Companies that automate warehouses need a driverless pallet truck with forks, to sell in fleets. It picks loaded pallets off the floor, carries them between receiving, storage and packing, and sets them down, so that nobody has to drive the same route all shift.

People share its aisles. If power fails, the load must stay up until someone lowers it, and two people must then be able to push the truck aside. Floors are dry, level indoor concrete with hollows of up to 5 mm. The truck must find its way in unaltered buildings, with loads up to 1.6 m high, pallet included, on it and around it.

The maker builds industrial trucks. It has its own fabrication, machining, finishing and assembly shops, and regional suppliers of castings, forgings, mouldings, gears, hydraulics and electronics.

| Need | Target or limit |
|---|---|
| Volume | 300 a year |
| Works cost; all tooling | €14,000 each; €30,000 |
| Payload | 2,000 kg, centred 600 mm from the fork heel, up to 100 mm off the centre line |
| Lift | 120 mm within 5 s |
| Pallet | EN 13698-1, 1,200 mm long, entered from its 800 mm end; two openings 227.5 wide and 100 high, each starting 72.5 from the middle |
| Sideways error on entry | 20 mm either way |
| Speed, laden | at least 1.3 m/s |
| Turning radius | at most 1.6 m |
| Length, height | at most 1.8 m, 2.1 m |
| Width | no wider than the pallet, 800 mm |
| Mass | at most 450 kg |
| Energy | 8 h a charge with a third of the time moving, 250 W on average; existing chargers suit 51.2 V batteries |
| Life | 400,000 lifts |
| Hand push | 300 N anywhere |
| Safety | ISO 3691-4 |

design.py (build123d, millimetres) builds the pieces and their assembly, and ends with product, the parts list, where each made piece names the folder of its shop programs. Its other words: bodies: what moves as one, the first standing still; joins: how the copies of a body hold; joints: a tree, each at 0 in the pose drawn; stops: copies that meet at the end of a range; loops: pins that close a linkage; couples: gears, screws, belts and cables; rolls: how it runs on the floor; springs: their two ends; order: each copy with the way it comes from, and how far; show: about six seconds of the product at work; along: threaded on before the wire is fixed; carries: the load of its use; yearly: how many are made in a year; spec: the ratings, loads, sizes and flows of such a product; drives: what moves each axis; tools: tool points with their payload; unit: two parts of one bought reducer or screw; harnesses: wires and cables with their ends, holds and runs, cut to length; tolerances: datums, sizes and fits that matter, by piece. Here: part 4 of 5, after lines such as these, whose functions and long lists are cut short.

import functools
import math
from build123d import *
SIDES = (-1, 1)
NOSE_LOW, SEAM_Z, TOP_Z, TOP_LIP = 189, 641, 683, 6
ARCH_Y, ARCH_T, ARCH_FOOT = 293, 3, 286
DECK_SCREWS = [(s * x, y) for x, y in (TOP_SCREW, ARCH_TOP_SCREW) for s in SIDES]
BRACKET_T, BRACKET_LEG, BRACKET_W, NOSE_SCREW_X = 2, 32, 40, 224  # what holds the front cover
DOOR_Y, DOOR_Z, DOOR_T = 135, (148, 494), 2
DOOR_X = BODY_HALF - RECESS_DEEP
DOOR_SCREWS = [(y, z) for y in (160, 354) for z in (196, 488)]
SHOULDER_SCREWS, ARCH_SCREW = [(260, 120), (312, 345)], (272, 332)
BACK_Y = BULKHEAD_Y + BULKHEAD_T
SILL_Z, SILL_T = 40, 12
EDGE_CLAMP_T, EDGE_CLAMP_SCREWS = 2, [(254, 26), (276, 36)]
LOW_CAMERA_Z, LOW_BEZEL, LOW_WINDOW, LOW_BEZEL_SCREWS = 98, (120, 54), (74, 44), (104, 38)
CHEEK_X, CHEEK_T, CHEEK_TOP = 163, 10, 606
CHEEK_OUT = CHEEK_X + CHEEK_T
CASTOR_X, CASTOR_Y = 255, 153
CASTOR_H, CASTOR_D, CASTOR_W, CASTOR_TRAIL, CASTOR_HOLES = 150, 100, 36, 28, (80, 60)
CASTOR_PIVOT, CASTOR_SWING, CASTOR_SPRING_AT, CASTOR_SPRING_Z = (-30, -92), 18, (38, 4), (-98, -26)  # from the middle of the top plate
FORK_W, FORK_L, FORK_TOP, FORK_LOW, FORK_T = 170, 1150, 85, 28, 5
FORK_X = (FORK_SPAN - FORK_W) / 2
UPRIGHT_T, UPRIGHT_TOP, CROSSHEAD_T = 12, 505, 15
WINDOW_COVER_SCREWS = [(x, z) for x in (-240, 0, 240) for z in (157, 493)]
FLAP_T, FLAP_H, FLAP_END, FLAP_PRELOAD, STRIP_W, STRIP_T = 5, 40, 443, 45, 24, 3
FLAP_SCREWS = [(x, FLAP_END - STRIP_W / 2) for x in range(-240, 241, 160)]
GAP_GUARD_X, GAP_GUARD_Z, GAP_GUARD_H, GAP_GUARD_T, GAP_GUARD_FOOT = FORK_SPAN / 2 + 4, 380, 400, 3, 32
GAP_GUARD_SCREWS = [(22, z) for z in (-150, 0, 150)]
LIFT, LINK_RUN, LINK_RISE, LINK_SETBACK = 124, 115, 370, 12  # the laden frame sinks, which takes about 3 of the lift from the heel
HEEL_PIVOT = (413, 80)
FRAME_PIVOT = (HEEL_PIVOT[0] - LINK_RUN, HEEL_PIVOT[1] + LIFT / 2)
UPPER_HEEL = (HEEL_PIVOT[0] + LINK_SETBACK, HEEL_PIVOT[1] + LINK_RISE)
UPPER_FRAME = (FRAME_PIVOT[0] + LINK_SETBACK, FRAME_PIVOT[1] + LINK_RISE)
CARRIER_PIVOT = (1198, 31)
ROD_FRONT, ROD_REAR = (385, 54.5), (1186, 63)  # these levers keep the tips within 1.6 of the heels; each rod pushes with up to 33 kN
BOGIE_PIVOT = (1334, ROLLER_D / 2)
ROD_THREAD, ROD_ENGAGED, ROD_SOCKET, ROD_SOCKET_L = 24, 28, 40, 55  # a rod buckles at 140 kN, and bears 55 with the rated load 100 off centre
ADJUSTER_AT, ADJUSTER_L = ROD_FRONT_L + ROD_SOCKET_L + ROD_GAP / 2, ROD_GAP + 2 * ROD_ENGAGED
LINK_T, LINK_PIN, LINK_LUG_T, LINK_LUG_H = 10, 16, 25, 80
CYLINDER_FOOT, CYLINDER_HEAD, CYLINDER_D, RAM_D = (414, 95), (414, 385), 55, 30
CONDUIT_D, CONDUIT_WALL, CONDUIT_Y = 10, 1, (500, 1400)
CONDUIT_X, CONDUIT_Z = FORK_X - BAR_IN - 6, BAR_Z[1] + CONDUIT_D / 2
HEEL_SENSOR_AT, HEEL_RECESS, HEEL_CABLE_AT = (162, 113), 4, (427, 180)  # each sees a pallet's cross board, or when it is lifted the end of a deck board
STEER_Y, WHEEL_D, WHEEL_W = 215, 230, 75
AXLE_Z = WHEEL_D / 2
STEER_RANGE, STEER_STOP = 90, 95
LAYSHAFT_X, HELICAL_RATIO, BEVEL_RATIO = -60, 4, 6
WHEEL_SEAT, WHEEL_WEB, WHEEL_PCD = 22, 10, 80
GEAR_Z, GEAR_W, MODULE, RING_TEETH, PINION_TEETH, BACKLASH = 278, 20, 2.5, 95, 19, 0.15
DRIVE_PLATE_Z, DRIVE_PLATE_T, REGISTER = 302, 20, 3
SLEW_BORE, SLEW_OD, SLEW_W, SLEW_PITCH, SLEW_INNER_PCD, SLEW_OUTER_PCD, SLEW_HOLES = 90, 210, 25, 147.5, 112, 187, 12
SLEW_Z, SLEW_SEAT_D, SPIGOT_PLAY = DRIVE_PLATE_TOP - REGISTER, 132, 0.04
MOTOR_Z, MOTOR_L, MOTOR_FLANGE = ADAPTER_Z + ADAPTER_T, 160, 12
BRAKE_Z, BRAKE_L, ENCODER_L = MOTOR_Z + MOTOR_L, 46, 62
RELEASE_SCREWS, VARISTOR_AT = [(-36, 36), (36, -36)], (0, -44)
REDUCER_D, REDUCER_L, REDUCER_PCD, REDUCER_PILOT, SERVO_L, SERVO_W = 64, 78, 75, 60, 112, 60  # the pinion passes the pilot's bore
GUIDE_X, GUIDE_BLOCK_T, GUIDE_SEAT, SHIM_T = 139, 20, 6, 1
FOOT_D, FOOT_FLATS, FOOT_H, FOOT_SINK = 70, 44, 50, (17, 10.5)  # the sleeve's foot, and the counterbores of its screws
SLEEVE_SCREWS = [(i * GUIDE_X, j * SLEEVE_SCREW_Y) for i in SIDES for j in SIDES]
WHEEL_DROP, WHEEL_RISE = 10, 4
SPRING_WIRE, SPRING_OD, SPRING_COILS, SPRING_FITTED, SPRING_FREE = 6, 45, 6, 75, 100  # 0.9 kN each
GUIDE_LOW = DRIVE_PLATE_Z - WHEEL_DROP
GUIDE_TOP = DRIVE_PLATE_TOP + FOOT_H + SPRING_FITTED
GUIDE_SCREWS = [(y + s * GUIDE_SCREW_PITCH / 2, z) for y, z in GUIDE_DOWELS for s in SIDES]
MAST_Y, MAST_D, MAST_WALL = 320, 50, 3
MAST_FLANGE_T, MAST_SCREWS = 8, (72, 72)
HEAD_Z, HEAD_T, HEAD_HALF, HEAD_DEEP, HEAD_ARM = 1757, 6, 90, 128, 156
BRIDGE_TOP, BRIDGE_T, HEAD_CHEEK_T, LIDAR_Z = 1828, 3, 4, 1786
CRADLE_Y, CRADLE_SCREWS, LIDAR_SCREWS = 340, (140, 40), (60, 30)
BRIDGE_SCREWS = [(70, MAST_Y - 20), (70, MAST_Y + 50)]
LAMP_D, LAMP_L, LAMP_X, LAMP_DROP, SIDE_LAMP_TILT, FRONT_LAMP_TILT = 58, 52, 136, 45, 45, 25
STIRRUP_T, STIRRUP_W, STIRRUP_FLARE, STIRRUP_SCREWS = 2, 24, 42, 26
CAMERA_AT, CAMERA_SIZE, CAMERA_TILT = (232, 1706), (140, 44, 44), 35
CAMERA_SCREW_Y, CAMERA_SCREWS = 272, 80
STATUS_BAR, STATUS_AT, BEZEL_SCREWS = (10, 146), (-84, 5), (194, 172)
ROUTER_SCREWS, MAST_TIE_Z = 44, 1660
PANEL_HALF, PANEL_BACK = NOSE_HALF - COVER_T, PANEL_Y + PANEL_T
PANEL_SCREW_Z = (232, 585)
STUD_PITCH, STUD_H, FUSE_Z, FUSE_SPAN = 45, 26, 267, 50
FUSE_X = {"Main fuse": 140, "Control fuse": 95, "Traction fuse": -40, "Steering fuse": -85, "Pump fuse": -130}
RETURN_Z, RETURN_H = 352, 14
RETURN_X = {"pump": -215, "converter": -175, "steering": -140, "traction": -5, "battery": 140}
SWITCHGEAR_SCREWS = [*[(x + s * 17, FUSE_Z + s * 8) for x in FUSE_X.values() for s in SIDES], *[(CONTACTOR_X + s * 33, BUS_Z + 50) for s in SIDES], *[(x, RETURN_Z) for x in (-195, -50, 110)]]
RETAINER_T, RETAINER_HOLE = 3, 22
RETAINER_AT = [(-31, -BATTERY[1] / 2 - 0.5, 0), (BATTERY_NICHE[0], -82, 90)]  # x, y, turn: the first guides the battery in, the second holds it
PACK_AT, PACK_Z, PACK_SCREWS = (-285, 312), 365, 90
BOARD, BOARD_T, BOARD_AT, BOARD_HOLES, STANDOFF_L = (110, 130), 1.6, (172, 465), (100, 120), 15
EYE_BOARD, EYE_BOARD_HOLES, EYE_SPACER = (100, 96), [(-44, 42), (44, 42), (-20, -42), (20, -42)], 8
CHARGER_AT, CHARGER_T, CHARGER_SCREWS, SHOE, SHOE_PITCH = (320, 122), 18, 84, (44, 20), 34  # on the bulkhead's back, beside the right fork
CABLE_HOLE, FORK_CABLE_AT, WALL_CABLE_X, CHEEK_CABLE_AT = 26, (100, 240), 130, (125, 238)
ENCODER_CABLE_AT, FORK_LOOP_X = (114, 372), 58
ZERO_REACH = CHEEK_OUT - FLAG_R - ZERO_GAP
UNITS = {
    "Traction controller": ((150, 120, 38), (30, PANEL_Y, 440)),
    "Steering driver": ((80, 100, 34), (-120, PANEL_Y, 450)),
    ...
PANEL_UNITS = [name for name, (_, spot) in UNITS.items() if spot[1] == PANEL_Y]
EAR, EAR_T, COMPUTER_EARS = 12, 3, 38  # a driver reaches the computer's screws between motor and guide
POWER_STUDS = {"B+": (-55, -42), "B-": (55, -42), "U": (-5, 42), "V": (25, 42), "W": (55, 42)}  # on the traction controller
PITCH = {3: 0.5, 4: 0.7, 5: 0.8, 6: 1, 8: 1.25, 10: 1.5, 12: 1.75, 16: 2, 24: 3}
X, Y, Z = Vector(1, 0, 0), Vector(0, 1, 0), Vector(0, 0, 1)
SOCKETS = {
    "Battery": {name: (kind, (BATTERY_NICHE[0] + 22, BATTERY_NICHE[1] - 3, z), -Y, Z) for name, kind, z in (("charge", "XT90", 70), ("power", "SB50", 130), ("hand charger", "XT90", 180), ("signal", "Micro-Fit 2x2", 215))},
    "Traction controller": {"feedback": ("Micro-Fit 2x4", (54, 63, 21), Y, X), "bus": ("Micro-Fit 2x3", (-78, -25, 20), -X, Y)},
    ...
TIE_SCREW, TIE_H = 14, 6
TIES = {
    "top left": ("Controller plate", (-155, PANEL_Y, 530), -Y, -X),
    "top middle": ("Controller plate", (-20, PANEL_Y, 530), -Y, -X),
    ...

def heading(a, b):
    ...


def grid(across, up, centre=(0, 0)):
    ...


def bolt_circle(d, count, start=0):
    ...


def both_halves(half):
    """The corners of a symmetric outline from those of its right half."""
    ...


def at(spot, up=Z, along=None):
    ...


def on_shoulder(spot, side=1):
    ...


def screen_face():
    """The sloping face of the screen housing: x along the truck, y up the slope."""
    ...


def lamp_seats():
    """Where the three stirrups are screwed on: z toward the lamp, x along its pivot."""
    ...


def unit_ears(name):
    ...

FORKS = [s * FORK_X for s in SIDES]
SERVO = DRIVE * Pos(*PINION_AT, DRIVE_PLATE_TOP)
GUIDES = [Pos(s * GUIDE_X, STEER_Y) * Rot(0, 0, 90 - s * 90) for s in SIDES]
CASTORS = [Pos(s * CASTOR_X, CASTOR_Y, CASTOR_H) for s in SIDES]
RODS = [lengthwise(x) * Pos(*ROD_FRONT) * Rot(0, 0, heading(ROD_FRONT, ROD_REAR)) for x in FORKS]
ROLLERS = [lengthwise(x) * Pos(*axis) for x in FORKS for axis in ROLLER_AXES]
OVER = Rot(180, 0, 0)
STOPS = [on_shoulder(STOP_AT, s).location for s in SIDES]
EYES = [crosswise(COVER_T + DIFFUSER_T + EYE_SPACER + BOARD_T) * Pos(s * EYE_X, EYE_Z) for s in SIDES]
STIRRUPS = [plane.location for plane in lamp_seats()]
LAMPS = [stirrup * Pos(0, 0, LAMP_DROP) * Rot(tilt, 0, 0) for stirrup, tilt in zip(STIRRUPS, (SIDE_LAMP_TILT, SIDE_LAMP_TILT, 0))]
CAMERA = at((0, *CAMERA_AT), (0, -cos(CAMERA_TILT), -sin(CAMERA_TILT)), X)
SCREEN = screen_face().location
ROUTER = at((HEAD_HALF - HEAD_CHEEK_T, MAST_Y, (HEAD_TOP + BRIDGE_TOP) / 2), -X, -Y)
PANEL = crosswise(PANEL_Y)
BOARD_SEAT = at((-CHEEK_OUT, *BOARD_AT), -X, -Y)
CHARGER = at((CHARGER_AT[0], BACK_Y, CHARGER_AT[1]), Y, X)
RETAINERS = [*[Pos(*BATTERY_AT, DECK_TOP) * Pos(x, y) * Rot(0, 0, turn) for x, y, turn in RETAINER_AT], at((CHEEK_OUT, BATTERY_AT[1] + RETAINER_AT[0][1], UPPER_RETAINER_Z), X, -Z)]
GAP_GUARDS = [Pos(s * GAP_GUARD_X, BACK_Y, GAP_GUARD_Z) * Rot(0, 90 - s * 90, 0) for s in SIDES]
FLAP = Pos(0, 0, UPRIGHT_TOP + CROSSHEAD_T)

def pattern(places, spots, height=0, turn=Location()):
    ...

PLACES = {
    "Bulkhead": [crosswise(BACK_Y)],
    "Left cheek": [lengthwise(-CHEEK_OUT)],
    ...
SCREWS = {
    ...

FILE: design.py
    "Guide rod screw": ("ISO4762 M10x45", [*pattern(GUIDES, [(0, 0)], GUIDE_LOW - GUIDE_BLOCK_T, OVER), *pattern(GUIDES, [(0, 0)], GUIDE_TOP + GUIDE_BLOCK_T)]),
    "Guide block screw": ("ISO7380 M10x25", [at((s * CHEEK_OUT, *spot), s * X) for spot in GUIDE_SCREWS for s in SIDES]),
    "Sleeve screw": ("ISO4762 M10x25", pattern(PLACES["Drive plate"], SLEEVE_SCREWS, FOOT_SINK[1], OVER)),
    "Power pack screw": ("ISO4762 M10x30", [at((PACK_AT[0] + s * PACK_SCREWS / 2, BACK_Y, PACK_Z), Y) for s in SIDES]),
    "Charging block screw": ("ISO4762 M6x20", pattern([CHARGER], [(0, s * CHARGER_SCREWS / 2) for s in SIDES], 10)),
    "Gap guard screw": ("ISO7380 M5x12", [guard * at((x, GAP_GUARD_T, z), Y) for guard in GAP_GUARDS for x, z in GAP_GUARD_SCREWS]),
    "Flap screw": ("ISO7380 M5x20", pattern([FLAP], FLAP_SCREWS, FLAP_T + STRIP_T)),
    "Window cover screw": ("ISO7380 M5x10", pattern(PLACES["Window cover"], WINDOW_COVER_SCREWS, 0, OVER)),
    "Retainer screw": ("ISO4762 M6x12", [*pattern(RETAINERS, [(0, -RETAINER_HOLE)], RETAINER_T), RETAINERS[1] * at((0, -RETAINER_T, RETAINER_HOLE), -Y)]),
    "Controller plate screw": ("ISO4762 M6x20", pattern([PANEL], [(s * (CHEEK_X + CHEEK_T / 2), z) for s in SIDES for z in PANEL_SCREW_Z])),
    "Unit screw": ("ISO4762 M4x10", [place for name in UNITS for place in pattern(PLACES[name], unit_ears(name), EAR_T)]),
    "Switchgear screw": ("ISO4762 M4x10", pattern([PANEL], SWITCHGEAR_SCREWS, EAR_T)),
    "Board screw": ("ISO4762 M3x6", pattern([BOARD_SEAT], grid(*BOARD_HOLES), STANDOFF_L + BOARD_T)),
    "Eye board screw": ("ISO4762 M3x16", pattern(EYES, EYE_BOARD_HOLES, 0, OVER)),
    "Pallet camera screw": ("ISO4762 M4x10", pattern(PLACES["Pallet camera"], [(s * 53, 0) for s in SIDES], EAR_T)),
    "Scanner screw": ("ISO4762 M5x12", pattern(PLACES["Safety scanner"], grid(104, 22), EAR_T)),
    "Low camera screw": ("ISO4762 M4x10", pattern(PLACES["Low camera"], [(s * 30, 0) for s in SIDES], EAR_T)),
    "Camera bezel screw": ("ISO7380 M5x10", pattern(PLACES["Camera bezel"], grid(*LOW_BEZEL_SCREWS), 3)),
    "Edge clamp screw": ("ISO7380 M4x10", pattern(PLACES["Sill"], both_halves(EDGE_CLAMP_SCREWS), SILL_T + EDGE_CLAMP_T)),
    "Mast screw": ("ISO10642 M8x20", pattern(PLACES["Mast flange"], grid(*MAST_SCREWS), MAST_FLANGE_T)),
    "Head cheek screw": ("ISO7380 M4x10", [Pos(s * x, y, HEAD_Z) * OVER for s in SIDES for x, y in BRIDGE_SCREWS]),
    "Cradle screw": ("ISO7380 M4x8", pattern(PLACES["Lidar cradle"], grid(*CRADLE_SCREWS), BRIDGE_TOP + BRIDGE_T)),
    "Lidar screw": ("ISO7380 M4x10", pattern(PLACES["Lidar cradle"], grid(*LIDAR_SCREWS), LIDAR_Z - BRIDGE_T, OVER)),
    "Router screw": ("ISO7380 M3x10", pattern([ROUTER], [(s * ROUTER_SCREWS / 2, 0) for s in SIDES], -HEAD_CHEEK_T, OVER)),
    "Stirrup screw": ("ISO7380 M4x8", [*pattern(STIRRUPS, [(s * STIRRUP_SCREWS / 2, 0) for s in SIDES], STIRRUP_T), *pattern(PLACES["Camera stirrup"], [(s * CAMERA_SCREWS / 2, 0) for s in SIDES], -STIRRUP_T, OVER)]),
    "Tilt screw": ("ISO7380 M5x10", [unit * at((s * (half + STIRRUP_T), 0, 0), s * X) for unit, half in (*[(lamp, LAMP_D / 2 + 1) for lamp in LAMPS], (CAMERA, CAMERA_SIZE[0] / 2)) for s in SIDES]),
    "Screen screw": ("ISO7380 M3x6", pattern([SCREEN], grid(*BEZEL_SCREWS))),
    "Front cover screw": ("ISO7380 M4x10", pattern(PLACES["Cover bracket"], [(NOSE_SCREW_X - PANEL_HALF, 0)], BRACKET_T)),
    "Shoulder cover screw": ("ISO7380 M5x10", [on_shoulder(spot, s).location for spot in SHOULDER_SCREWS for s in SIDES]),
    "Arch screw": ("ISO7380 M5x12", [on_shoulder(ARCH_SCREW, s).offset(ARCH_T).location for s in SIDES]),
    "Door screw": ("ISO7380 M4x10", [at((s * (DOOR_X + DOOR_T), *spot), s * X) for s in SIDES for spot in DOOR_SCREWS]),
    "Top cover screw": ("ISO7380 M5x20", [Pos(x, y, TOP_Z) for x, y in DECK_SCREWS[:2]]),
    "Arch top screw": ("ISO7380 M5x20", [Pos(x, y, TOP_Z) for x, y in DECK_SCREWS[2:]]),
    "Tie mount screw": ("ISO7380 M4x8", pattern(PLACES["Tie mount"], [(0, -TIE_SCREW)], 2)),
}
PLACES |= {name: places for name, (_, places) in SCREWS.items()}


# ---------------------------------------------------------------- The product


def every(*names):
    return [f"{name}-{k + 1}" for name in names for k in range(len(PLACES[name]))]


def some(name, *numbers):
    return [f"{name}-{k}" for k in numbers]


def two(name, pair):
    """The copies of the first, second or later pair."""
    return some(name, 2 * pair - 1, 2 * pair)


def place_of(copy):
    name, _, number = copy.rpartition("-")
    return Plane(PLACES[name][int(number) - 1])


def made(material, finish, *names):
    return {name: {"folder": name.lower().replace(" ", "_"), "material": material, "finish": finish} for name in names}


def unit(sold_as, material, **parts):
    """The pieces of one bought unit, each with its finish, its grams and its threads."""
    return {name.replace("_", " "): {"bought": sold_as, "material": material, "finish": finish, "grams": grams, "threads": threads} for name, (finish, grams, *threads) in parts.items()}


def thread(d, start, end, male=False, pitch=None):
    return {"male": male, "d": d, "pitch": pitch or PITCH[d], "from": start, "to": end}


def taps(d, spots, z0, z1, male=False, pitch=None):
    return [thread(d, (x, y, z0), (x, y, z1), male, pitch) for x, y in spots]


CENTRE = [(0, 0)]
WHITE, GREY, DARK, BLACK = "#f4f6f8 paint", "#9a9a9e paint", "#38393c paint", "black plastic"
ON_PLASTICS = ("Eye board screw", "Front cover screw", "Shoulder cover screw", "Arch screw", "Door screw", "Top cover screw", "Router screw")
FUSE_AMPS = {"Main fuse": 80, "Control fuse": 10, "Traction fuse": 60, "Steering fuse": 15, "Pump fuse": 40}

PIECES = {
    **made("structural steel S355", DARK, "Bulkhead", "Left cheek", "Right cheek", "Sill", "Front wall", "Castor deck", "Bay deck", "Rocker lug", "Pivot boss", "Cylinder foot lug", "Mast deck", "Mast flange"),
    **made("mild steel S235", DARK, "Guard", "Skid", "Left shelf", "Right shelf", "Cover stay", "Door rail", "Gap guard", "Slot roof", "Camera bezel", "Mast tube", "Head plate", "Screen housing", "Lamp stirrup", "Lidar cradle"),
    **made("mild steel S235", GREY, "Fork", "Fork tip side", "Fork nose", "Tip sensor lug", "Cable tube", "Mast arch", "Head cheek", "Camera stirrup", "Screen bezel"),
    **made("structural steel S355", GREY, "Side bar", "Fork upright", "Crosshead", "Cylinder head lug", "Link lug"),
    **made("structural steel S355", DARK, "Rocker plate", "Rocker hub", "Rod eye", "Front rod", "Rear rod", "Front rod socket", "Rear rod socket", "Carrier arm", "Carrier web", "Upper link"),
    **made("structural steel S355", "zinc steel", "Bogie plate", "Bogie trunnion", "Drive plate", "Guide block"),
    **made("mild steel S235", "zinc steel", "Battery retainer", "Flap strip", "Door strip", "Steering flag"),
    **made("rubber NBR", "black rubber", "Gap flap"),
    **made("hardened shaft steel", "blackened steel", "Roller axle", "Guide rod"),
    **made("alloy steel 42CrMo4", "blackened steel", "Fork pin", "Frame pin", "Cylinder pin", "Rod pin", "Steering pinion"),
    **made("steel C45", "blackened steel", "Ring gear", "Motor adapter", "Guide sleeve"),
    **made("steel DC01", "zinc steel", "Guide shim", "Edge clamp"),
    **made("steel DC01", DARK, "Cover bracket", "Cover hook"),
    **made("steel DC01", GREY, "Window cover"),
    **made("spring steel", "blue paint", "Suspension spring"),
    **made("steel DC01", "#e9edf4 paint", "Side door"),
    **made("ABS", "#f4f6f8 plastic", "Front cover", "Top cover", "Left shoulder cover", "Right shoulder cover"),
    **made("acrylic", "#38393c plastic", "Face panel"),
    **made("acrylic", "#6fd23a plastic", "Eye lens"),
    **made("acrylic", "white plastic", "Diffuser"),
    **made("aluminium 6061-T6", "aluminium", "Controller plate"),
    **made("copper", "copper", "Live bus bar", "Switched bus bar"),
    **made("FR4", "green plastic", "Distribution board", "Eye board"),
    **{name: {"bought": standard, "lock": "nylon patch" if name in ON_PLASTICS else "medium thread lock"} for name, (standard, _) in SCREWS.items()},
    **{name: {"bought": SCREWS[name][0], "lock": "nylon patch", "finish": "zinc steel"} for name in ("Shoulder cover screw", "Door screw", "Top cover screw")},
    "Lock nut": {"bought": "ISO4035 M24"},
    "Link nut": {"bought": "ISO4035 M12"},
    "Bus nut": {"bought": "ISO4032 M6"},
    "Stop pin": {"bought": "grooved pin ISO 8740 12 x 36", "material": "steel", "finish": "steel", "grams": 31},
    "Roller bearing inner ring": {"bought": "BEARING 6204"},
    "Roller bearing outer ring": {"bought": "BEARING 6204"},
    "Left-hand lock nut": {"bought": "ISO4035 M24", "hand": "left"},
    "Circlip": {"bought": "shaft circlip DIN 471 20 x 1.2, groove 19 x 1.3", "material": "spring steel", "finish": "blackened spring steel", "grams": 1.3, "flexible": True},
    **unit("shim ring 20 x 28 x 1, steel, DIN 988", "steel", Roller_shim=("steel", 2.4)),
    **unit("shim ring 20 x 28 x 2, steel, DIN 988", "steel", Pivot_shim=("steel", 4.7)),
    **unit("dowel pin ISO 8735 10 m6 x 20, hardened, with M6 puller thread and air flat", "steel", Guide_dowel=("ground steel", 10)),
    **unit("wrapped composite bush 20 x 23 x 15", "steel strip with sintered bronze and PTFE lining", Short_bush=("bronze", 11)),
    **unit("wrapped composite bush 20 x 23 x 20", "steel strip with sintered bronze and PTFE lining", Long_bush=("bronze", 15)),
    **unit("wrapped composite bush 20 x 23 x 25", "steel strip with sintered bronze and PTFE lining", Guide_bush=("bronze", 19)),
    **unit("wrapped composite bush 16 x 18 x 10", "steel strip with sintered bronze and PTFE lining", Link_bush=("bronze", 4)),
    **unit("shoulder screw 16 x 12, M12, ISO 7379, 12.9, thread lock", "alloy steel 12.9", Link_bolt=("blackened steel", 70, *taps(12, CENTRE, 0, -18, True))),
    **unit("turnbuckle stud M24 x 104, right and left-hand thread, 10.9", "alloy steel",
           Rod_adjuster=("zinc steel", 360, *[thread(ROD_THREAD, (0, 0, s * 6), (0, 0, s * ADJUSTER_L / 2), True) for s in SIDES])),  # the front thread is left-handed
    **unit("shaft end washer 5.3 x 24 x 2", "steel", Pinion_washer=("zinc steel", 6.8)),
    **unit("hexagon board pillar 15 long, M3 stud and M3 socket, brass", "brass", Standoff=("brass", 3.3, *taps(3, CENTRE, 0, -6, True), *taps(3, CENTRE, STANDOFF_L, STANDOFF_L - 6))),
    **unit("round spacer M3 x 8, bore 3.2, outside 6, nylon", "pa6", Eye_spacer=("white plastic", 0.2)),
    **unit("round spacer M5 x 10, bore 5.3, outside 12, aluminium", "aluminium", Top_spacer=("aluminium", 2.5)),
    **unit("push-in rubber grommet for a 26 mm hole", "rubber", Grommet=("black rubber", 1.7)),
    **unit("push-in rubber grommet for a 10 mm hole", "rubber", Lamp_grommet=("black rubber", 0.5)),
    **unit("long push-in rubber grommet for a 10 mm hole", "rubber", Heel_grommet=("black rubber", 0.8)),
    **unit("push-in rubber grommet for a 22 mm hole", "rubber", Mast_grommet=("black rubber", 1.3)),
    **unit("screw-on cable tie saddle, M4, nylon", "pa6", Tie_mount=(BLACK, 1)),
    **unit("pallet truck load roller 80 x 70, hard polyurethane on steel, 700 kg", "steel", Load_roller=("#f29a2e plastic", 1150)),
    **unit("spring-loaded swivel castor, top plate 100 x 80, 100 x 36 polyurethane on iron, 400 kg, preload 60 kg, 18 mm of travel to 170 kg", "steel",
           Castor_plate=("zinc steel", 590), Castor_fork=("zinc steel", 560), Castor_arm=("zinc steel", 270), Castor_spring=("zinc steel", 60), Castor_wheel=("dark grey plastic", 1100)),
    **unit("bolted crossed roller bearing 90 x 210 x 25, sealed, plain holes in both rings, static 76.8 kN", "bearing steel", Slewing_bearing_outer_ring=("ground steel", 3040), Slewing_bearing_inner_ring=("ground steel", 1860)),
    **unit("vertical helical and bevel wheel gearbox 24:1, 400 N m, wheel load 1,000 kg, oil filled", "cast iron",
           Gearbox_case=(DARK, 14500, *taps(8, bolt_circle(SLEW_INNER_PCD, SLEW_HOLES), GEAR_Z, GEAR_Z - 15)), Gearbox_input=("steel", 430), Gearbox_layshaft=("steel", 1100),
           Gearbox_output=("steel", 2600, *taps(10, bolt_circle(WHEEL_PCD, 5), WHEEL_SEAT, 8.2))),
    **unit("drive wheel 230 x 75, polyurethane on cast iron, 1,200 kg", "cast iron", Drive_wheel=(DARK, 4100)),
    **unit("drive wheel 230 x 75, polyurethane on cast iron, 1,200 kg", "polyurethane", Drive_tyre=("#f29a2e plastic", 1350)),
    **unit("traction servo motor 48 V 1.5 kW, 4.8 N m, 3000 rpm, with spring-applied brake 16 N m, its varistor and hand release screws, and two-channel safety encoder", "steel",
           Traction_stator=("black paint", 7200), Traction_rotor=("steel", 3900), Traction_brake=("zinc steel", 2900, *taps(6, RELEASE_SCREWS, BRAKE_L, 12)), Brake_disc=("dark grey plastic", 200), Traction_encoder=(BLACK, 380),
           Brake_release_screw=("#d81e2c paint", 22, *taps(6, CENTRE, 0, -30, True)), Brake_varistor=("blue plastic", 8)),
    **unit("steering servo motor 48 V 400 W, 1.27 N m, 3000 rpm, with planetary gearbox 25:1, size 70, square flange, on taper roller bearings for 3.2 kN radial, and two-channel absolute safety encoder", "steel",
           Steering_reducer=("steel", 1150), Steering_reducer_output=("steel", 560, *taps(5, CENTRE, -51.5, -38.5)),
           Steering_stator=("black paint", 900), Steering_rotor=("steel", 400), Steering_encoder=(BLACK, 120)),
    **unit("single-acting hydraulic cylinder 45/30 x 124, eye ends for 20 mm pins, 180 bar", "steel", Cylinder_barrel=(DARK, 3300), Cylinder_rod=("chrome", 2100)),
    **unit("hydraulic power pack 48 V 1.2 kW, 3 l/min, 1 l tank, check valve, 180 bar relief valve, lowering valve with manual override, flow regulator, pressure switch and start contactor, 24 V coils", "steel",
           Power_pack=("#55585e paint", 11500, *[thread(10, (s * PACK_SCREWS / 2, 60, 0), (s * PACK_SCREWS / 2, 40, 0)) for s in SIDES])),
    **unit("lithium iron phosphate battery 51.2 V 40 Ah, steel case, with BMS protection, thermistors, switched charging port and an inlet for a hand charger", "steel",
           Battery=("#2d4f7c paint", 22000, thread(6, (*RETAINER_AT[1][:2], RETAINER_HOLE), (RETAINER_AT[1][0] - 12, RETAINER_AT[1][1], RETAINER_HOLE)))),
    **unit("sprung charging contact block, two poles, 60 V 40 A", "pa6", Charging_block=(BLACK, 190)),
    **unit("sprung charging contact block, two poles, 60 V 40 A", "copper", Charging_shoe=("copper", 80)),
    **unit("traction motor controller 48 V, 50 A, 120 A peak, CAN, two STO inputs, 24 V logic supply", "aluminium", Traction_controller=("aluminium", 1400)),
    **unit("servo driver 48 V, 12 A, 30 A peak, CAN, two STO inputs, 24 V logic supply", "aluminium", Steering_driver=("black paint", 420)),
    **unit("DC-DC converter 48 V to 24 V, 200 W", "aluminium", Converter=("aluminium", 450)),
    **unit("voice alarm speaker 24 V 5 W", "ABS", Speaker=(BLACK, 110)),
    **unit("precharge module 80 V, relay with 24 V coil and suppressor, 33 ohm resistor", "aluminium", Precharge_unit=("aluminium", 130)),
    **unit("safety controller 24 V 5 W, PL d, two encoder inputs, force-guided relay outputs, CAN", "PC", Safety_controller=("yellow plastic", 450)),
    **unit("fanless industrial computer 24 V 40 W, Ethernet with PoE, USB, CAN, Wi-Fi and digital I/O", "aluminium", Computer=("#55585e paint", 1600)),
    **{name: {"bought": f"bolt-down fuse {amps} A 80 V in a holder with M6 studs", "material": "PBT-GF30", "finish": BLACK, "grams": 90, "threads": taps(6, [(0, -FUSE_SPAN / 2)], STUD_H, STUD_H + 12, True)} for name, amps in FUSE_AMPS.items()},
    **unit("DC contactor 80 V 100 A, coil 24 V with suppressor, mirror contact", "PBT-GF30", Main_contactor=(BLACK, 430, *taps(6, [(s * STUD_PITCH / 2, 0) for s in SIDES], STUD_H, STUD_H + 12, True))),
    **unit("insulated bus bar 150 A, five M6 studs", "brass", Return_bar=("brass", 320)),
    **unit("inductive proximity switch M12 x 30, PNP, 24 V", "brass", Lift_switch=("chrome", 25, *taps(12, CENTRE, 0, -10, True, 1))),
    **unit("inductive proximity switch M12 x 70, 4 mm range, PNP, 24 V", "brass", Steering_zero_switch=("chrome", 45, *taps(12, CENTRE, 0, -ZERO_REACH, True, 1))),
    **unit("photoelectric sensor M12 x 45, PNP, 24 V, M8 socket", "brass", Tip_sensor=(BLACK, 30, *taps(12, CENTRE, 0, -FORK_T, True, 1))),
    **unit("photoelectric sensor M12 x 30, background suppression beyond 25 mm, PNP, 24 V, M8 socket", "brass", Heel_sensor=(BLACK, 20, *taps(12, CENTRE, 0, HEEL_RECESS - UPRIGHT_T, True, 1))),
    **unit("3D pallet camera, USB, 3 W", "aluminium", Pallet_camera=("black paint", 120)),
    **unit("safety laser scanner 24 V 4 W, two OSSD outputs, warning output, four field sets", "aluminium", Safety_scanner=(DARK, 260), Scanner_window=("#2c2d30 plastic", 40)),
    **unit("floor obstacle camera, USB, 2 W", "aluminium", Low_camera=(DARK, 160)),
    **unit("safety contact edge 15 x 10, EPDM, self-adhesive foot, 8k2", "rubber", Contact_edge=("#3c3d40 plastic", 110)),
    **unit("guard shroud for a 22 mm emergency stop button", "pa6", Stop_shroud=("#f2dc1e plastic", 18)),
    **unit("emergency stop button 22 mm, 38 mm head, twist release, 2 NC", "pa6", Emergency_stop_button=("#d81e2c plastic", 28, *taps(22, CENTRE, -0.5, -13, True, 1.5)),
           Emergency_stop_nut=("grey plastic", 4, *taps(22, CENTRE, 0, 6, False, 1.5)), Emergency_stop_contacts=("grey plastic", 28)),
    **unit("key switch 19 mm, 1 NO", "zinc", Key_switch=("#55585e paint", 35, *taps(19, CENTRE, 0, -28, True, 1)), Key_switch_nut=("zinc steel", 3, *taps(19, CENTRE, 0, 3, False, 1))),
    **unit("panel push button 12 mm, 1 NO", "zinc", Reset_button=(DARK, 10, *taps(12, CENTRE, 0, -20, True, 0.75)), Reset_button_nut=("zinc steel", 1.2, *taps(12, CENTRE, 0, 2, False, 0.75))),
    **unit("Wi-Fi rod antenna 136 mm, bulkhead mount, SMA", "ABS", Antenna=(BLACK, 25, *taps(12, CENTRE, 0, -10, True, 0.75)), Antenna_nut=("brass", 1.3, *taps(12, CENTRE, 0, 2, False, 0.75))),
    **unit("360 degree navigation lidar 24 V 10 W, Ethernet", "aluminium", Lidar=(DARK, 620, *taps(4, grid(*LIDAR_SCREWS, (0, CRADLE_Y - MAST_Y)), 0, 9)), Lidar_window=("#9c1c26 plastic", 150), Lidar_cap=(DARK, 30)),
    **unit("5G cellular router, PoE, 6 W, built-in antennas", "ABS", Cellular_router=("#55585e plastic", 70, *taps(3, [(s * ROUTER_SCREWS / 2, 0) for s in SIDES], 0, 7))),
    **unit("LED floor warning lamp 24 V 5 W", "aluminium", Warning_lamp=("#5e6064 paint", 210, *[thread(5, (s * (LAMP_D / 2 + 1), 0, 0), (s * (LAMP_D / 2 - 9), 0, 0)) for s in SIDES]), Warning_lamp_lens=("#202124 plastic", 5)),
    **unit("stereo depth camera, USB, 4 W", "aluminium", Depth_camera=("#b4b5b9 paint", 260, *[thread(5, (s * CAMERA_SIZE[0] / 2, 0, 0), (s * (CAMERA_SIZE[0] / 2 - 10), 0, 0)) for s in SIDES]),
           Depth_camera_window=(BLACK, 6), Camera_heat_sink=("black paint", 90)),
    **unit("open-frame touchscreen 7 inch, PoE, 6 W, with a USB header", "ABS", Touchscreen=("#14161e plastic", 380)),
    **unit("three-colour LED status bar, USB, 5 V 1 W", "PC", Status_bar=("#3c3d40 plastic", 30)),
}

# Moving bodies; fork k has pair k of whatever comes in pairs
HANDS = {1: "left", 2: "right"}
MOVING_TIES = [k + 1 for k, (plate, *_) in enumerate(TIES.values()) if plate == "Fork upright"]
BODIES = {
    "frame": ["Bulkhead-1"],
    "suspension": every("Drive plate", "Guide sleeve", "Sleeve screw", "Guide bush", "Slewing bearing outer ring", "Slewing screw", "Steering reducer", "Steering stator", "Steering encoder", "Reducer screw"),
    "drive unit": every("Slewing bearing inner ring", "Ring gear", "Stop pin", "Steering flag", "Flag screw", "Motor adapter", "Gearbox case", "Gearbox screw",
                        "Traction stator", "Traction brake", "Brake release screw", "Brake varistor", "Traction encoder", "Motor screw"),
    "drive wheel": every("Gearbox output", "Drive wheel", "Drive tyre", "Wheel screw"),
    "layshaft": every("Gearbox layshaft"),
    "traction rotor": every("Traction rotor", "Brake disc", "Gearbox input"),
    "pinion": every("Steering reducer output", "Steering pinion", "Pinion washer", "Pinion screw"),
    "steering rotor": every("Steering rotor"),
    "barrel": every("Cylinder barrel"),
    "ram": every("Cylinder rod"),
    "forks": [*every("Fork", "Fork tip side", "Fork nose", "Side bar", "Fork upright", "Crosshead", "Cylinder head lug", "Link lug", "Cable tube", "Tip sensor", "Fork pin", "Cylinder pin"),
              *every("Tip sensor lug", "Heel sensor", "Heel grommet", "Pivot shim", "Window cover", "Window cover screw"),
              *every("Gap flap", "Flap strip", "Flap screw"), *some("Circlip", *range(1, 9), 15, 16), *two("Link bolt", 2), *some("Tie mount", *MOVING_TIES), *some("Tie mount screw", *MOVING_TIES)],
}


def hinge(name, on, moves, spot, axis=X, span=None, **more):
    return {"name": name, "type": "hinge", "on": on, "moves": moves, "at": spot, "axis": axis, **({"range": span} if span else {}), **more}


def joined(how, first, others):
    return [[first, other, how] for other in others]


ROCKER_SWING = 2 * math.degrees(math.atan2(LIFT / 2, LINK_RUN))
CARRIER_SWING = heading(CARRIER_PIVOT, BOGIE_PIVOT) + math.degrees(math.asin((CARRIER_PIVOT[1] + LIFT - BOGIE_PIVOT[1]) / math.dist(CARRIER_PIVOT, BOGIE_PIVOT)))
JOINTS = [
    {"name": "suspension", "type": "slide", "on": "frame", "moves": "suspension", "at": (GUIDE_X, STEER_Y, DRIVE_PLATE_Z), "axis": Z, "range": [-WHEEL_DROP, WHEEL_RISE], "holds_by": "load"},
    hinge("steering", "suspension", "drive unit", (0, STEER_Y, SLEW_Z + SLEW_W / 2), Z, [-STEER_RANGE, STEER_RANGE]),  # the stop pin meets the drive plate 5 degrees further on
    hinge("traction", "drive unit", "drive wheel", (0, STEER_Y, AXLE_Z)),
    hinge("layshaft", "drive unit", "layshaft", (-LAYSHAFT_X, STEER_Y, WHEEL_D), Z),
    hinge("traction rotor", "drive unit", "traction rotor", (0, STEER_Y, MOTOR_Z), Z),
    hinge("steering pinion", "suspension", "pinion", SERVO.position, Z),
    hinge("steering rotor", "suspension", "steering rotor", SERVO.position + Z * REDUCER_L, Z),
    hinge("cylinder foot", "frame", "barrel", (0, *CYLINDER_FOOT)),
    {"name": "lift", "type": "slide", "on": "barrel", "moves": "ram", "at": (0, *CYLINDER_HEAD), "axis": Z, "range": [0, LIFT]},
    *[hinge(f"{hand} rocker", "frame", f"{hand} rocker", (FORKS[k - 1], *FRAME_PIVOT)) for k, hand in HANDS.items()],
    hinge("heel", "right rocker", "forks", (FORK_X, *HEEL_PIVOT)),
]
LOOPS = [{"between": ["ram", "forks"], "at": (0, *CYLINDER_HEAD), "axis": X}, {"between": ["left rocker", "forks"], "at": (-FORK_X, *HEEL_PIVOT), "axis": X}]
# Welds are MAG fillets, but TIG tacks on the thin cable tubes. Face, screen and contact edge are bonded with thin acrylic tape, the covers' fittings with methacrylate.
JOINS = [
    *joined("weld", "Bulkhead-1", every("Left cheek", "Right cheek", "Bay deck", "Rocker lug", "Cylinder foot lug", "Mast deck", "Left shelf", "Right shelf")),
    *joined("weld", "Front wall-1", every("Left cheek", "Right cheek", "Sill", "Castor deck", "Bay deck", "Guard", "Slot roof")),
    *joined("weld", "Sill-1", every("Guard", "Skid")),
    *joined("weld", "Fork upright-1", every("Side bar", "Fork", "Crosshead", "Cylinder head lug", "Link lug")),
    *joined("weld", "Crosshead-1", every("Side bar", "Cylinder head lug", "Link lug")),
    *joined("weld", "Mast tube-1", every("Mast flange", "Head plate", "Screen housing")),
    *joined("glue", "Diffuser-1", every("Front cover", "Face panel", "Eye lens")),
    *joined("glue", "Front cover-1", every("Cover bracket", "Cover hook")),
    *joined("glue", "Right shoulder cover-1", ["Door strip-1"]),
    *joined("glue", "Screen bezel-1", every("Touchscreen", "Status bar")),
    *[[case, pane, "glue"] for case, pane in zip(every("Warning lamp", "Depth camera"), every("Warning lamp lens", "Depth camera window"))],  # bonded by their makers
    *joined("glue", "Sill-1", ["Contact edge-1"]),
    *joined("press", "Charging block-1", every("Charging shoe")),  # the shoes are sprung and captive in their block
    *[[plate, grommet, "press"] for plate, grommet in zip(("Bulkhead-1", "Bulkhead-1", "Front wall-1", "Front wall-1", "Left cheek-1", "Right shelf-1", "Left cheek-1", "Bulkhead-1", "Head plate-1", *["Mast tube-1"] * 4),
                                                          every("Grommet", "Lamp grommet", "Mast grommet"))],
    *joined("press", "Screen housing-1", ["Mast grommet-1"]),
    *joined("press", "Ring gear-1", ["Stop pin-1"]),
    *[[plate, f"Guide dowel-{n}", "press"] for n, cheek in enumerate(every("Left cheek", "Right cheek") * 2, 1) for plate in (cheek, f"Guide block-{n}")],
]
WHEELS = [["traction", "Drive tyre-1"]]
SPRINGS = [{"copy": f"Suspension spring-{k}", "from": ["suspension", (s * GUIDE_X, STEER_Y, GUIDE_TOP - SPRING_FITTED)], "to": ["frame", (s * GUIDE_X, STEER_Y, GUIDE_TOP)]} for k, s in zip(HANDS, SIDES)]

for k, hand in HANDS.items():
    x, side = FORKS[k - 1], SIDES[k - 1]
    link_x = side * (CHEEK_X - 1.5 - LINK_T / 2)
    BODIES |= {
        f"{hand} rocker": [*two("Rocker plate", k), f"Rocker hub-{k}", *two("Short bush", k), *two("Long bush", k), f"Rod pin-{k + 2}", *two("Rod pin set screw", k + 2)],
        f"{hand} upper link": [f"Upper link-{k}", *some("Link bush", k, k + 2)],
        f"{hand} rod": [*[f"{name}-{k}" for name in ("Front rod", "Front rod socket", "Rod adjuster", "Left-hand lock nut", "Lock nut", "Rear rod socket", "Rear rod")],
                        *some("Rod eye", k, k + 2), *two("Long bush", 2 + k), *two("Long bush", 4 + k)],
        f"{hand} carrier": [*two("Carrier arm", k), f"Carrier web-{k}", *two("Short bush", 2 + k), *two("Short bush", 4 + k), f"Rod pin-{k}", *two("Rod pin set screw", k)],
        f"{hand} bogie": [*two("Bogie plate", k), *two("Bogie trunnion", k), *two("Roller axle", k),
                          *[f"{name}-{n}" for name in ("Roller bearing inner ring", "Roller shim", "Axle set screw") for n in range(4 * k - 3, 4 * k + 1)]],
        f"{hand} castor": [f"Castor fork-{k}", *two("Castor spring", k)],
        f"{hand} castor arm": [f"Castor arm-{k}"],
        f"{hand} castor wheel": [f"Castor wheel-{k}"],
    }
    JOINTS += [
        hinge(f"{hand} upper link", "frame", f"{hand} upper link", (link_x, *UPPER_FRAME)),
        hinge(f"{hand} rod", f"{hand} rocker", f"{hand} rod", (x, *ROD_FRONT)),
        hinge(f"{hand} carrier", "forks", f"{hand} carrier", (x, *CARRIER_PIVOT)),
        hinge(f"{hand} bogie", f"{hand} carrier", f"{hand} bogie", (x, *BOGIE_PIVOT), X, [0, CARRIER_SWING], after={"lift": LIFT}, holds_by="load"),  # rocks freely; this is the swing that the floor gives it
        hinge(f"{hand} castor swivel", "frame", f"{hand} castor", (side * CASTOR_X, CASTOR_Y, CASTOR_H - 20), Z),
        hinge(f"{hand} castor arm", f"{hand} castor", f"{hand} castor arm", (CASTORS[k - 1] * Pos(0, *CASTOR_PIVOT)).position, X, [0, CASTOR_SWING], holds_by="load"),
        hinge(f"{hand} castor wheel", f"{hand} castor arm", f"{hand} castor wheel", PLACES["Castor wheel"][k - 1].position),
    ]
    LOOPS += [{"between": [f"{hand} upper link", "forks"], "at": (link_x, *UPPER_HEEL), "axis": X}, {"between": [f"{hand} rod", f"{hand} carrier"], "at": (x, *ROD_REAR), "axis": X}]
    WHEELS.append([f"{hand} castor wheel", f"Castor wheel-{k}"])
    JOINS += [
        *joined("weld", f"{hand.title()} cheek-1", [f"Castor deck-{k}", f"Bay deck-{k}", f"{hand.title()} shelf-1", "Mast deck-1"]),
        *joined("weld", f"{hand.title()} shelf-1", [f"Cover stay-{k}"]),
        *joined("weld", f"Rocker lug-{k}", [f"Bay deck-{k}", f"Castor deck-{k}"]),
        *joined("weld", f"Pivot boss-{k}", [f"{hand.title()} cheek-1", f"Rocker lug-{k}"]),
        *joined("weld", f"Bay deck-{k}", [f"Door rail-{k}"]),
        *joined("weld", f"Link lug-{k}", [f"Side bar-{k + 1}"]),
        *joined("weld", f"Fork-{k}", [*two("Side bar", k), *two("Fork tip side", k), f"Fork nose-{k}", f"Tip sensor lug-{k}", f"Cable tube-{k}"]),
        *joined("weld", f"Fork nose-{k}", two("Fork tip side", k)),
        *joined("weld", f"Rocker hub-{k}", two("Rocker plate", k)),
        *joined("weld", f"Carrier web-{k}", two("Carrier arm", k)),
        *[join for end, n in (("Front", k), ("Rear", k + 2)) for join in joined("weld", f"{end} rod-{k}", [f"Rod eye-{n}", f"{end} rod socket-{k}"])],
        *joined("press", f"Side bar-{k + 1}", [f"Heel grommet-{k}"]),
        *[join for n, tube in enumerate((f"Rocker hub-{k}", *some("Rod eye", k, k + 2))) for join in joined("press", tube, two("Long bush", 2 * n + k))],
        *joined("press", f"Upper link-{k}", some("Link bush", k, k + 2)),
        *joined("press", f"Guide sleeve-{k}", two("Guide bush", k)),
    ]
    for n in (2 * k - 1, 2 * k):
        BODIES[f"roller {n}"] = [f"Load roller-{n}", *two("Roller bearing outer ring", n)]
        JOINTS.append(hinge(f"roller {n}", f"{hand} bogie", f"roller {n}", ROLLERS[n - 1].position))
        WHEELS.append([f"roller {n}", f"Load roller-{n}"])
        low = PLACES["Castor spring"][n - 1].position
        SPRINGS.append({"copy": f"Castor spring-{n}", "from": [f"{hand} castor arm", low], "to": [f"{hand} castor", (low.X, low.Y, CASTOR_H + CASTOR_SPRING_Z[1])]})
        JOINS += [[f"Rocker plate-{n}", f"Short bush-{n}", "press"], [f"Bogie plate-{n}", f"Bogie trunnion-{n}", "weld"],
                  *joined("press", f"Carrier arm-{n}", some("Short bush", 4 + n, 8 + n)), *joined("press", f"Load roller-{n}", two("Roller bearing outer ring", n))]


# ---------------------------------------------------------------- Order of assembly


def put(copies, way=None, travel=80):
    return {"put": [copies] if isinstance(copies, str) else copies, **({} if way is None else {"from": way, "travel": travel})}


def group(name, *steps):
    return {"group": name, "steps": list(steps)}


def driven(copies, travel=45):
    """Screws, nuts and the like, each along its own axis; those that share a direction share a step."""
    ways = {}
    for copy in copies:
        ways.setdefault(tuple(round(v, 5) + 0 for v in place_of(copy).z_dir), []).append(copy)
    return [put(alike, way, travel) for way, alike in ways.items()]


def from_both_sides(copies, travel=25):
    return [put(copy, s * X, travel) for copy, s in zip(copies, SIDES)]


def pinned(pin, clips, way, travel):
    return [put(pin, way, travel), *from_both_sides(two("Circlip", clips), 6)]


def unit_screws(*names):
    return [screw for name in names for screw in two("Unit screw", list(UNITS).index(name) + 1)]


def tie_mounts(*plates):
    numbers = [k + 1 for k, (plate, *_) in enumerate(TIES.values()) if plate in plates]
    return [*driven(some("Tie mount", *numbers), 12), *driven(some("Tie mount screw", *numbers), 12)]


def linkage_steps(k):
    """Rollers, bogie, carrier, rod and rocker of one fork, built on the bench."""
    hand, rollers = HANDS[k], (2 * k - 1, 2 * k)
    return [
        *[group(f"roller {n}", put(f"Load roller-{n}"), *[put([f"Roller bearing outer ring-{m}", f"Roller bearing inner ring-{m}"], s * X, 25) for m, s in zip((2 * n - 1, 2 * n), SIDES)]) for n in rollers],
        *[group(f"bogie side {n}", put(f"Bogie plate-{n}"), put(f"Bogie trunnion-{n}", s * X, 25)) for n, s in zip(rollers, SIDES)],
        group(f"{hand} carrier", put(f"Carrier web-{k}"), *from_both_sides(two("Carrier arm", k)), *from_both_sides(two("Short bush", 2 + k)), *from_both_sides(two("Short bush", 4 + k)),
              *[{"put": [f"@bogie side {n}"], "path": [-s * X * 20, -Z * 60]} for n, s in zip(rollers, SIDES)],
              *[step for n in rollers for step in (put(f"@roller {n}", -Z, 100), put(two("Roller shim", n), -Z, 60), put(f"Roller axle-{n}", X, 120))], *driven(some("Axle set screw", *range(4 * k - 3, 4 * k + 1)), 15)),
        group(f"{hand} rocker", put(f"Rocker hub-{k}"), *from_both_sides(two("Rocker plate", k), 50), *from_both_sides(two("Short bush", k)), *from_both_sides(two("Long bush", k))),
        *[group(f"{hand} {end.lower()} rod", put(f"{end} rod-{k}"), put(f"Rod eye-{k + pair - 2}", s * Y, 40), put(f"{end} rod socket-{k}", -s * Y, 40), *from_both_sides(two("Long bush", pair + k)))
          for end, s, pair in (("Front", -1, 2), ("Rear", 1, 4))],
        group(f"{hand} linkage", put(f"Rod adjuster-{k}"),
              *[put(copy, s * Plane(RODS[0]).x_dir, 50) for copy, s in ((f"Left-hand lock nut-{k}", -1), (f"Lock nut-{k}", 1), (f"@{hand} front rod", -1), (f"@{hand} rear rod", 1))],
              put(f"@{hand} carrier", -Z, 100), put(f"Rod pin-{k}", X, 135), *driven(two("Rod pin set screw", k)), put(f"@{hand} rocker", Z, 100), put(f"Rod pin-{k + 2}", X, 135), *driven(two("Rod pin set screw", k + 2))),
    ]


ORDER = [
    # The drive frame is welded in its jig
    put("Bulkhead-1"), put(every("Cylinder foot lug"), Y), put(every("Left cheek", "Right cheek"), -Y), put("Front wall-1", -Y), put("Sill-1", -Y), put("Skid-1", -Y),
    *from_both_sides(every("Pivot boss"), 120), *from_both_sides(every("Castor deck"), 200), *from_both_sides(every("Rocker lug"), 150), *from_both_sides(every("Bay deck"), 200), *from_both_sides(every("Door rail")),
    put("Mast deck-1", Z), *from_both_sides(every("Left shelf", "Right shelf"), 200), put(every("Cover stay"), Z), put(every("Guard", "Slot roof"), -Y),
    *tie_mounts("Front wall", "Rocker lug", "Bulkhead"), *driven(every("Grommet"), 15),
    *[put([f"Castor plate-{k}", f"Castor fork-{k}", f"Castor arm-{k}", *two("Castor spring", k), f"Castor wheel-{k}"], -Z, 140) for k in HANDS], *driven(every("Castor screw")),
    put("Power pack-1", -Y, 330), *driven(every("Power pack screw")),
    *[step for k, hand in HANDS.items() for step in (group(f"{hand} link", put(f"Upper link-{k}"), put(some("Link bush", k, k + 2), X, 20)), put(f"@{hand} link", Y, 120))],
    *driven(two("Link bolt", 1)), *driven(every("Link nut"), 15),
    put("Computer-1", -Y, 320), *driven(unit_screws("Computer")), put("Pallet camera-1", -Y), *driven(every("Pallet camera screw")),
    group("steering servo", put(every("Steering reducer", "Steering reducer output", "Steering stator", "Steering rotor", "Steering encoder")), put("Steering pinion-1", -Z), put("Pinion washer-1", -Z), *driven(every("Pinion screw"))),
    # The drive is built on the bench, with its motor, its guides and its springs preloaded, and the frame is lowered over it
    group("drive", put("Drive plate-1"), put(every("Guide sleeve"), Z), *driven(every("Sleeve screw")), put(some("Guide bush", 1, 3), -Z), put(some("Guide bush", 2, 4), Z),
          put(every("Slewing bearing outer ring", "Slewing bearing inner ring"), Z, 150), *driven(every("Slewing screw")),
          put("Ring gear-1", -Z), put("Stop pin-1", -Z), put("Steering flag-1", -Z), *driven(every("Flag screw")), put("Motor adapter-1", Z, 180),
          put(every("Gearbox case", "Gearbox input", "Gearbox layshaft", "Gearbox output"), -Z, 100), *driven(every("Gearbox screw"), 110),
          put(every("Drive wheel", "Drive tyre"), -X, 100), *driven(every("Wheel screw")),
          put(every("Guide rod"), Z, 175), put(two("Guide block", 1), -Z), *driven(two("Guide rod screw", 1), 50),
          put(every("Suspension spring"), Z, 130), put(two("Guide block", 2), Z), *driven(two("Guide rod screw", 2), 50),
          put(every("Traction stator", "Traction rotor", "Traction brake", "Brake disc", "Brake release screw", "Brake varistor", "Traction encoder"), Z, 180), *driven(every("Motor screw")),
          put("@steering servo", Z, 380), *driven(every("Reducer screw"))),
    put("@drive", -Z, 660), put(two("Guide shim", 1), -Z), put(two("Guide shim", 2), Z), *driven(every("Guide block screw"), 30), *driven(every("Guide dowel"), 30), *tie_mounts("Left cheek", "Right cheek"),
    put(every("Cylinder barrel", "Cylinder rod"), Y, 100), *pinned("Frame pin-3", 7, X, 140),
    # The fork frame is welded, and takes its linkage upside down
    *linkage_steps(1), *linkage_steps(2),
    group("fork frame", put("Fork upright-1"), put(every("Cylinder head lug"), -Y), put(every("Fork"), -Z), put(every("Fork tip side"), -Z), put(every("Fork nose"), -Z), put(every("Tip sensor lug"), -Z), put(every("Cable tube"), -Z),
          put(every("Side bar"), -Z, 480), put(every("Link lug"), -Y), put("Crosshead-1", Z), *tie_mounts("Fork upright"), *driven(every("Tip sensor", "Heel sensor", "Heel grommet"), 20),
          *[step for k, hand in HANDS.items() for step in (put(f"@{hand} linkage", -Z, 150), put(two("Pivot shim", k) + two("Pivot shim", k + 2), -Z),
                                                           *pinned(f"Fork pin-{k}", k, SIDES[k - 1] * X, 175), *pinned(f"Fork pin-{k + 2}", k + 2, SIDES[k - 1] * X, 175))]),
    put("@fork frame", Y, 200), *pinned("Frame pin-1", 5, -X, 140), *pinned("Frame pin-2", 6, X, 140), *pinned("Cylinder pin-1", 8, X, 320),
    *[{"put": [bolt], "path": [s * X * 42, Y * 80]} for bolt, s in zip(two("Link bolt", 2), SIDES)],
    put(every("Gap guard"), Y), *driven(every("Gap guard screw")), put("Gap flap-1", Y), put("Flap strip-1", Z), *driven(every("Flap screw")),
    # Electrics
    *driven(every("Lift switch"), 15), *driven(every("Steering zero switch"), 65),
    put(every("Charging block", "Charging shoe"), Y), *driven(every("Charging block screw"), 25),
    put("Battery retainer-1", Z, 30), put("Battery retainer-3", X), *driven(some("Retainer screw", 1, 3), 20),
    put("Safety controller-1", -Y, 200), *driven(unit_screws("Safety controller")), *driven(every("Standoff")), put("Distribution board-1", -X), *driven(every("Board screw")),
    group("control panel", put("Controller plate-1"), *tie_mounts("Controller plate"),
          put(every(*PANEL_UNITS, *FUSE_X, "Main contactor", "Return bar"), -Y),
          *driven(unit_screws(*PANEL_UNITS) + every("Switchgear screw")), put(every("Live bus bar", "Switched bus bar"), -Y), *driven(every("Bus nut"))),
    put("@control panel", -Y, 120), *driven(every("Controller plate screw")),
    put("Low camera-1", -Y), *driven(every("Low camera screw")), put("Camera bezel-1", -Y), *driven(every("Camera bezel screw")),
    put(every("Safety scanner", "Scanner window"), -Y), *driven(every("Scanner screw")), put("Contact edge-1", -Y), put(every("Edge clamp"), Z, 30), *driven(every("Edge clamp screw")),
    # The mast is built on the bench
    group("screen", put("Screen bezel-1"), put(every("Touchscreen", "Status bar"), -screen_face().z_dir)),
    group("lidar", put("Lidar cradle-1"), put(every("Lidar", "Lidar window", "Lidar cap"), Z), *driven(every("Lidar screw"))),
    group("mast", put("Mast tube-1"), put("Mast flange-1", -Z), put("Head plate-1", Z), put("Screen housing-1", X),
          put(every("Head cheek"), Z), *driven(every("Head cheek screw")), put("Cellular router-1", -X), *driven(every("Router screw")), put("@lidar", Z), *driven(every("Cradle screw")),
          *driven(every("Lamp stirrup")), *driven(every("Lamp grommet", "Mast grommet"), 15), put("Camera stirrup-1", -Z), *driven(every("Stirrup screw"), 65),
          *[put([f"Warning lamp-{n + 1}", f"Warning lamp lens-{n + 1}"], plane.z_dir) for n, plane in enumerate(lamp_seats())],
          put(every("Depth camera", "Depth camera window", "Camera heat sink"), -Z), *driven(every("Tilt screw"), 15), put("@screen", X), *driven(every("Screen screw"))),
    put("@mast", Z), *driven(every("Mast screw")),
    # The battery goes in once the truck is wired
    put("Battery-1", X, 200), put("Battery retainer-2", X), *driven(some("Retainer screw", 2, 4), 20),
    # Covers
    put("Window cover-1", Y), *driven(every("Window cover screw")),
    *[step for k, hand in HANDS.items() for step in (
        group(f"{hand} shoulder", put(f"{hand.title()} shoulder cover-1"), *([put("Door strip-1", -X)] if hand == "right" else []), *driven([f"Stop shroud-{k}"]), *driven([f"Emergency stop button-{k}"], 55), *driven([f"Emergency stop nut-{k}"]),
              put(f"Emergency stop contacts-{k}", -Plane(STOPS[k - 1]).z_dir, 20)),
        put(f"@{hand} shoulder", SIDES[k - 1] * X, 140))],
    *driven(every("Shoulder cover screw")), *from_both_sides(every("Side door")), *driven(every("Door screw")),
    group("arch", put("Mast arch-1"), *driven(every("Antenna", "Key switch", "Reset button")), *driven(every("Antenna nut", "Key switch nut", "Reset button nut"))),
    put(every("Top spacer"), Z), {"put": ["@arch"], "path": [Z * 100, Y * 120]}, *driven(every("Arch screw", "Arch top screw")),
    group("face", put("Front cover-1"), put("Diffuser-1", Y), put(every("Cover hook"), Y), put(every("Cover bracket"), Z), put("Face panel-1", -Y), put(every("Eye lens"), -Y),
          put(every("Eye spacer"), Y), put(every("Eye board"), Y), *driven(every("Eye board screw"))),
    {"put": ["@face"], "path": [Z * 10, -Y * 320]}, *driven(every("Front cover screw")),
    put("Top cover-1", Z), *driven(every("Top cover screw")),
]


# ---------------------------------------------------------------- Wiring


def terminal(copy, by, spot, out, row=None, **more):
    """A cable's end, given in the coordinates of its unit."""
    plane = place_of(copy)
    turn = lambda way: plane.from_local_coords(way) - plane.origin
    return {"on": copy, "by": by, "at": plane.from_local_coords(spot), "out": turn(out), **({} if row is None else {"row": turn(row)}), **more}


def plug(name, socket, **more):
    return terminal(f"{name}-1", *SOCKETS[name][socket], **more)


def fuse_ring(name, out=Y):
    return terminal(f"{name}-1", "ring M6", (0, FUSE_SPAN / 2, STUD_H), out, Z)


def return_ring(load, out):
    return terminal("Return bar-1", "ring M6", (RETURN_X[load], 0, RETURN_H), out, Z)


def controller_ring(stud, out):
    return terminal("Traction controller-1", "ring M6", (*POWER_STUDS[stud], UNITS["Traction controller"][0][2] + 4), out, Z)


def header(ref, **more):
    return {"board": "Distribution board-1", "ref": ref, **more}


def tied(bundle, *names, aside=0):
    """Ties round a bundle of that diameter."""
    return {name: {"tie": f"Tie mount-{k + 1}", "at": Vector(spot) + out * (TIE_H + bundle / 2) + out.cross(along) * aside, "along": along} for k, (name, (_, spot, out, along)) in enumerate(TIES.items()) if name in names}


def harness(name, after, ends, runs, wires=(), cables=(), holds=None):
    return {"name": name, "after": after, "ends": ends, "holds": holds or {}, "runs": runs, "wires": list(wires), "cables": list(cables)}


def covered(cover, *via):
    return {"via": list(via), "cover": cover}


def patch(kind, d, start, end, amps=0.5):
    return {"kind": kind, "d": d, "from": start, "to": end, "amps": amps}


def cable(kind, start, end, *cores):
    return {"kind": kind, "from": start, "to": end, "cores": [[net, str(a), str(b), colour, amps] for net, a, b, colour, amps in cores]}


def pin_to_pin(kind, start, end, first, cores):
    """A cable whose cores run in order from that pin of its start to pin 1 onward of its end."""
    return cable(kind, start, end, *[(net, first + k, 1 + k, colour, amps) for k, (net, colour, amps) in enumerate(cores)])


def sensor_cable(end, ref, net, first=1):
    return cable("3x0.14 robot cable", end, ref, ("+24V_SENSORS", 1, first, "brown", 0.03), ("GND", 3, first + 1, "blue", 0.03), (net, 4, first + 2, "black", 0.01))


def fork_lead(hand, s, ref):
    """From a fork's tip through its tube, and from its heel, over a loop that takes the lift, and along the bulkhead to the board. It is tied through the upright's windows.
    The M8 plugs are of the field-wired kind, and go on after threading."""
    k, z, low, hole, (y, grommet_z) = (s + 3) // 2, 432 - 7 * s, 240 + 4 * s, s * FORK_CABLE_AT[0], HEEL_CABLE_AT
    return harness(f"{hand.title()} fork lead", "Board screw-1",
                   {"tip": terminal(f"Tip sensor-{k}", "M8 3", (0, 0, 40), Z, fitted_in_place=True, **LABELLED), "heel": terminal(f"Heel sensor-{k}", "M8 3", (0, 0, 22), Z, exit=Z, fitted_in_place=True),
                    ref: header(ref, fitted_in_place=True, **LABELLED)},
                   [["tip", 1185, (s * (FORK_X - 35), 1468, 68), (s * CONDUIT_X, CONDUIT_Y[1] + 15, CONDUIT_Z), (s * CONDUIT_X, CONDUIT_Y[0] - 4, CONDUIT_Z), (s * 97, 455, 74), (s * 88, 438, 88), f"{hand} low", 110, f"{hand} moving"],
                    ["heel", 205, (s * 150, y - 6, grommet_z - 10), (s * 130, y, grommet_z), (s * 104, y, grommet_z), (s * 72, 434, grommet_z + 22), f"{hand} moving"],
                    [f"{hand} moving", 230, (s * FORK_LOOP_X, 434, 330), (s * 82, 416, 368), (hole, 394, 325), f"{hand} fixed", 175 if s > 0 else 110, (hole, 394, 258), (hole, 378, 240), (hole - 16, 361, 238), *(["crossing", 145, (-100, 362, 220)] if s > 0 else []),
                     "forks", 133 - 5 * s, (-160, 352, low), (-172, 335, low + 4), (-186, 305, 258), "sensors low", 120, "sensors high", 125 - 5 * s, (-205, 262, z + 14), (-224, 232, z + 16), ref]],
                   cables=[sensor_cable("tip", ref, f"TIP_{hand.upper()}"), sensor_cable("heel", ref, f"HEEL_{hand.upper()}", 4)],
                   holds=tied(3.5, f"{hand} low") | tied(6, f"{hand} moving", f"{hand} fixed", *["crossing"][:s > 0]) | tied(6, "forks", aside=3.2 * s) | tied(6, "sensors low", "sensors high", aside=5 * s))


def later(places):
    """Ends and holds that wait until the mast stands on the truck."""
    return {name: {**place, "after": COVERS_DUE} for name, place in places.items()}


def in_mast(z):
    return {"at": (0, MAST_Y, z), "along": Z}


PANEL_ON, COVERS_DUE, BATTERY_IN = "Controller plate screw-1", "Mast screw-1", "Retainer screw-4"
LABELLED = {"keyed": "printed sleeve and the length of its branch"}
SIGNALS = ["LAMPS_ON", "EYES_ON", "SPEAKER_ON", "LIFT_UP", "LIFT_DOWN", "STEER_ZERO", "TIP_LEFT", "TIP_RIGHT", "HEEL_LEFT", "HEEL_RIGHT", "CANH", "CANL"]
DRIVE_BUS = [("CANH", "yellow", 0.05), ("CANL", "green", 0.05), ("STO1", "orange", 0.05), ("STO2", "violet", 0.05), ("GND", "blue", 0.5), ("+24V_SAFETY", "red", 0.4)]
SAFETY_FEED = [*[("+24V_SAFETY", "red", 1.5)] * 2, *[("GND", "blue", 1.5)] * 2, ("CANH", "yellow", 0.05), ("CANL", "green", 0.05), ("STEER_ZERO", "pink", 0.01), ("TIP_LEFT", "black", 0.01), ("TIP_RIGHT", "white", 0.01), ("+24V_SCANNER", "brown", 0.2)]
SCANNER = [("+24V_SCANNER", "brown", 0.2), ("GND", "blue", 0.2), *[(net, colour, 0.01) for net, colour in zip(
    "OSSD1 OSSD2 FIELD_A1 FIELD_A2 FIELD_B1 FIELD_B2 WARNING SOILED".split(), "white green pink yellow black grey red violet".split())]]
PHASES = [("U", "brown"), ("V", "black"), ("W", "grey")]
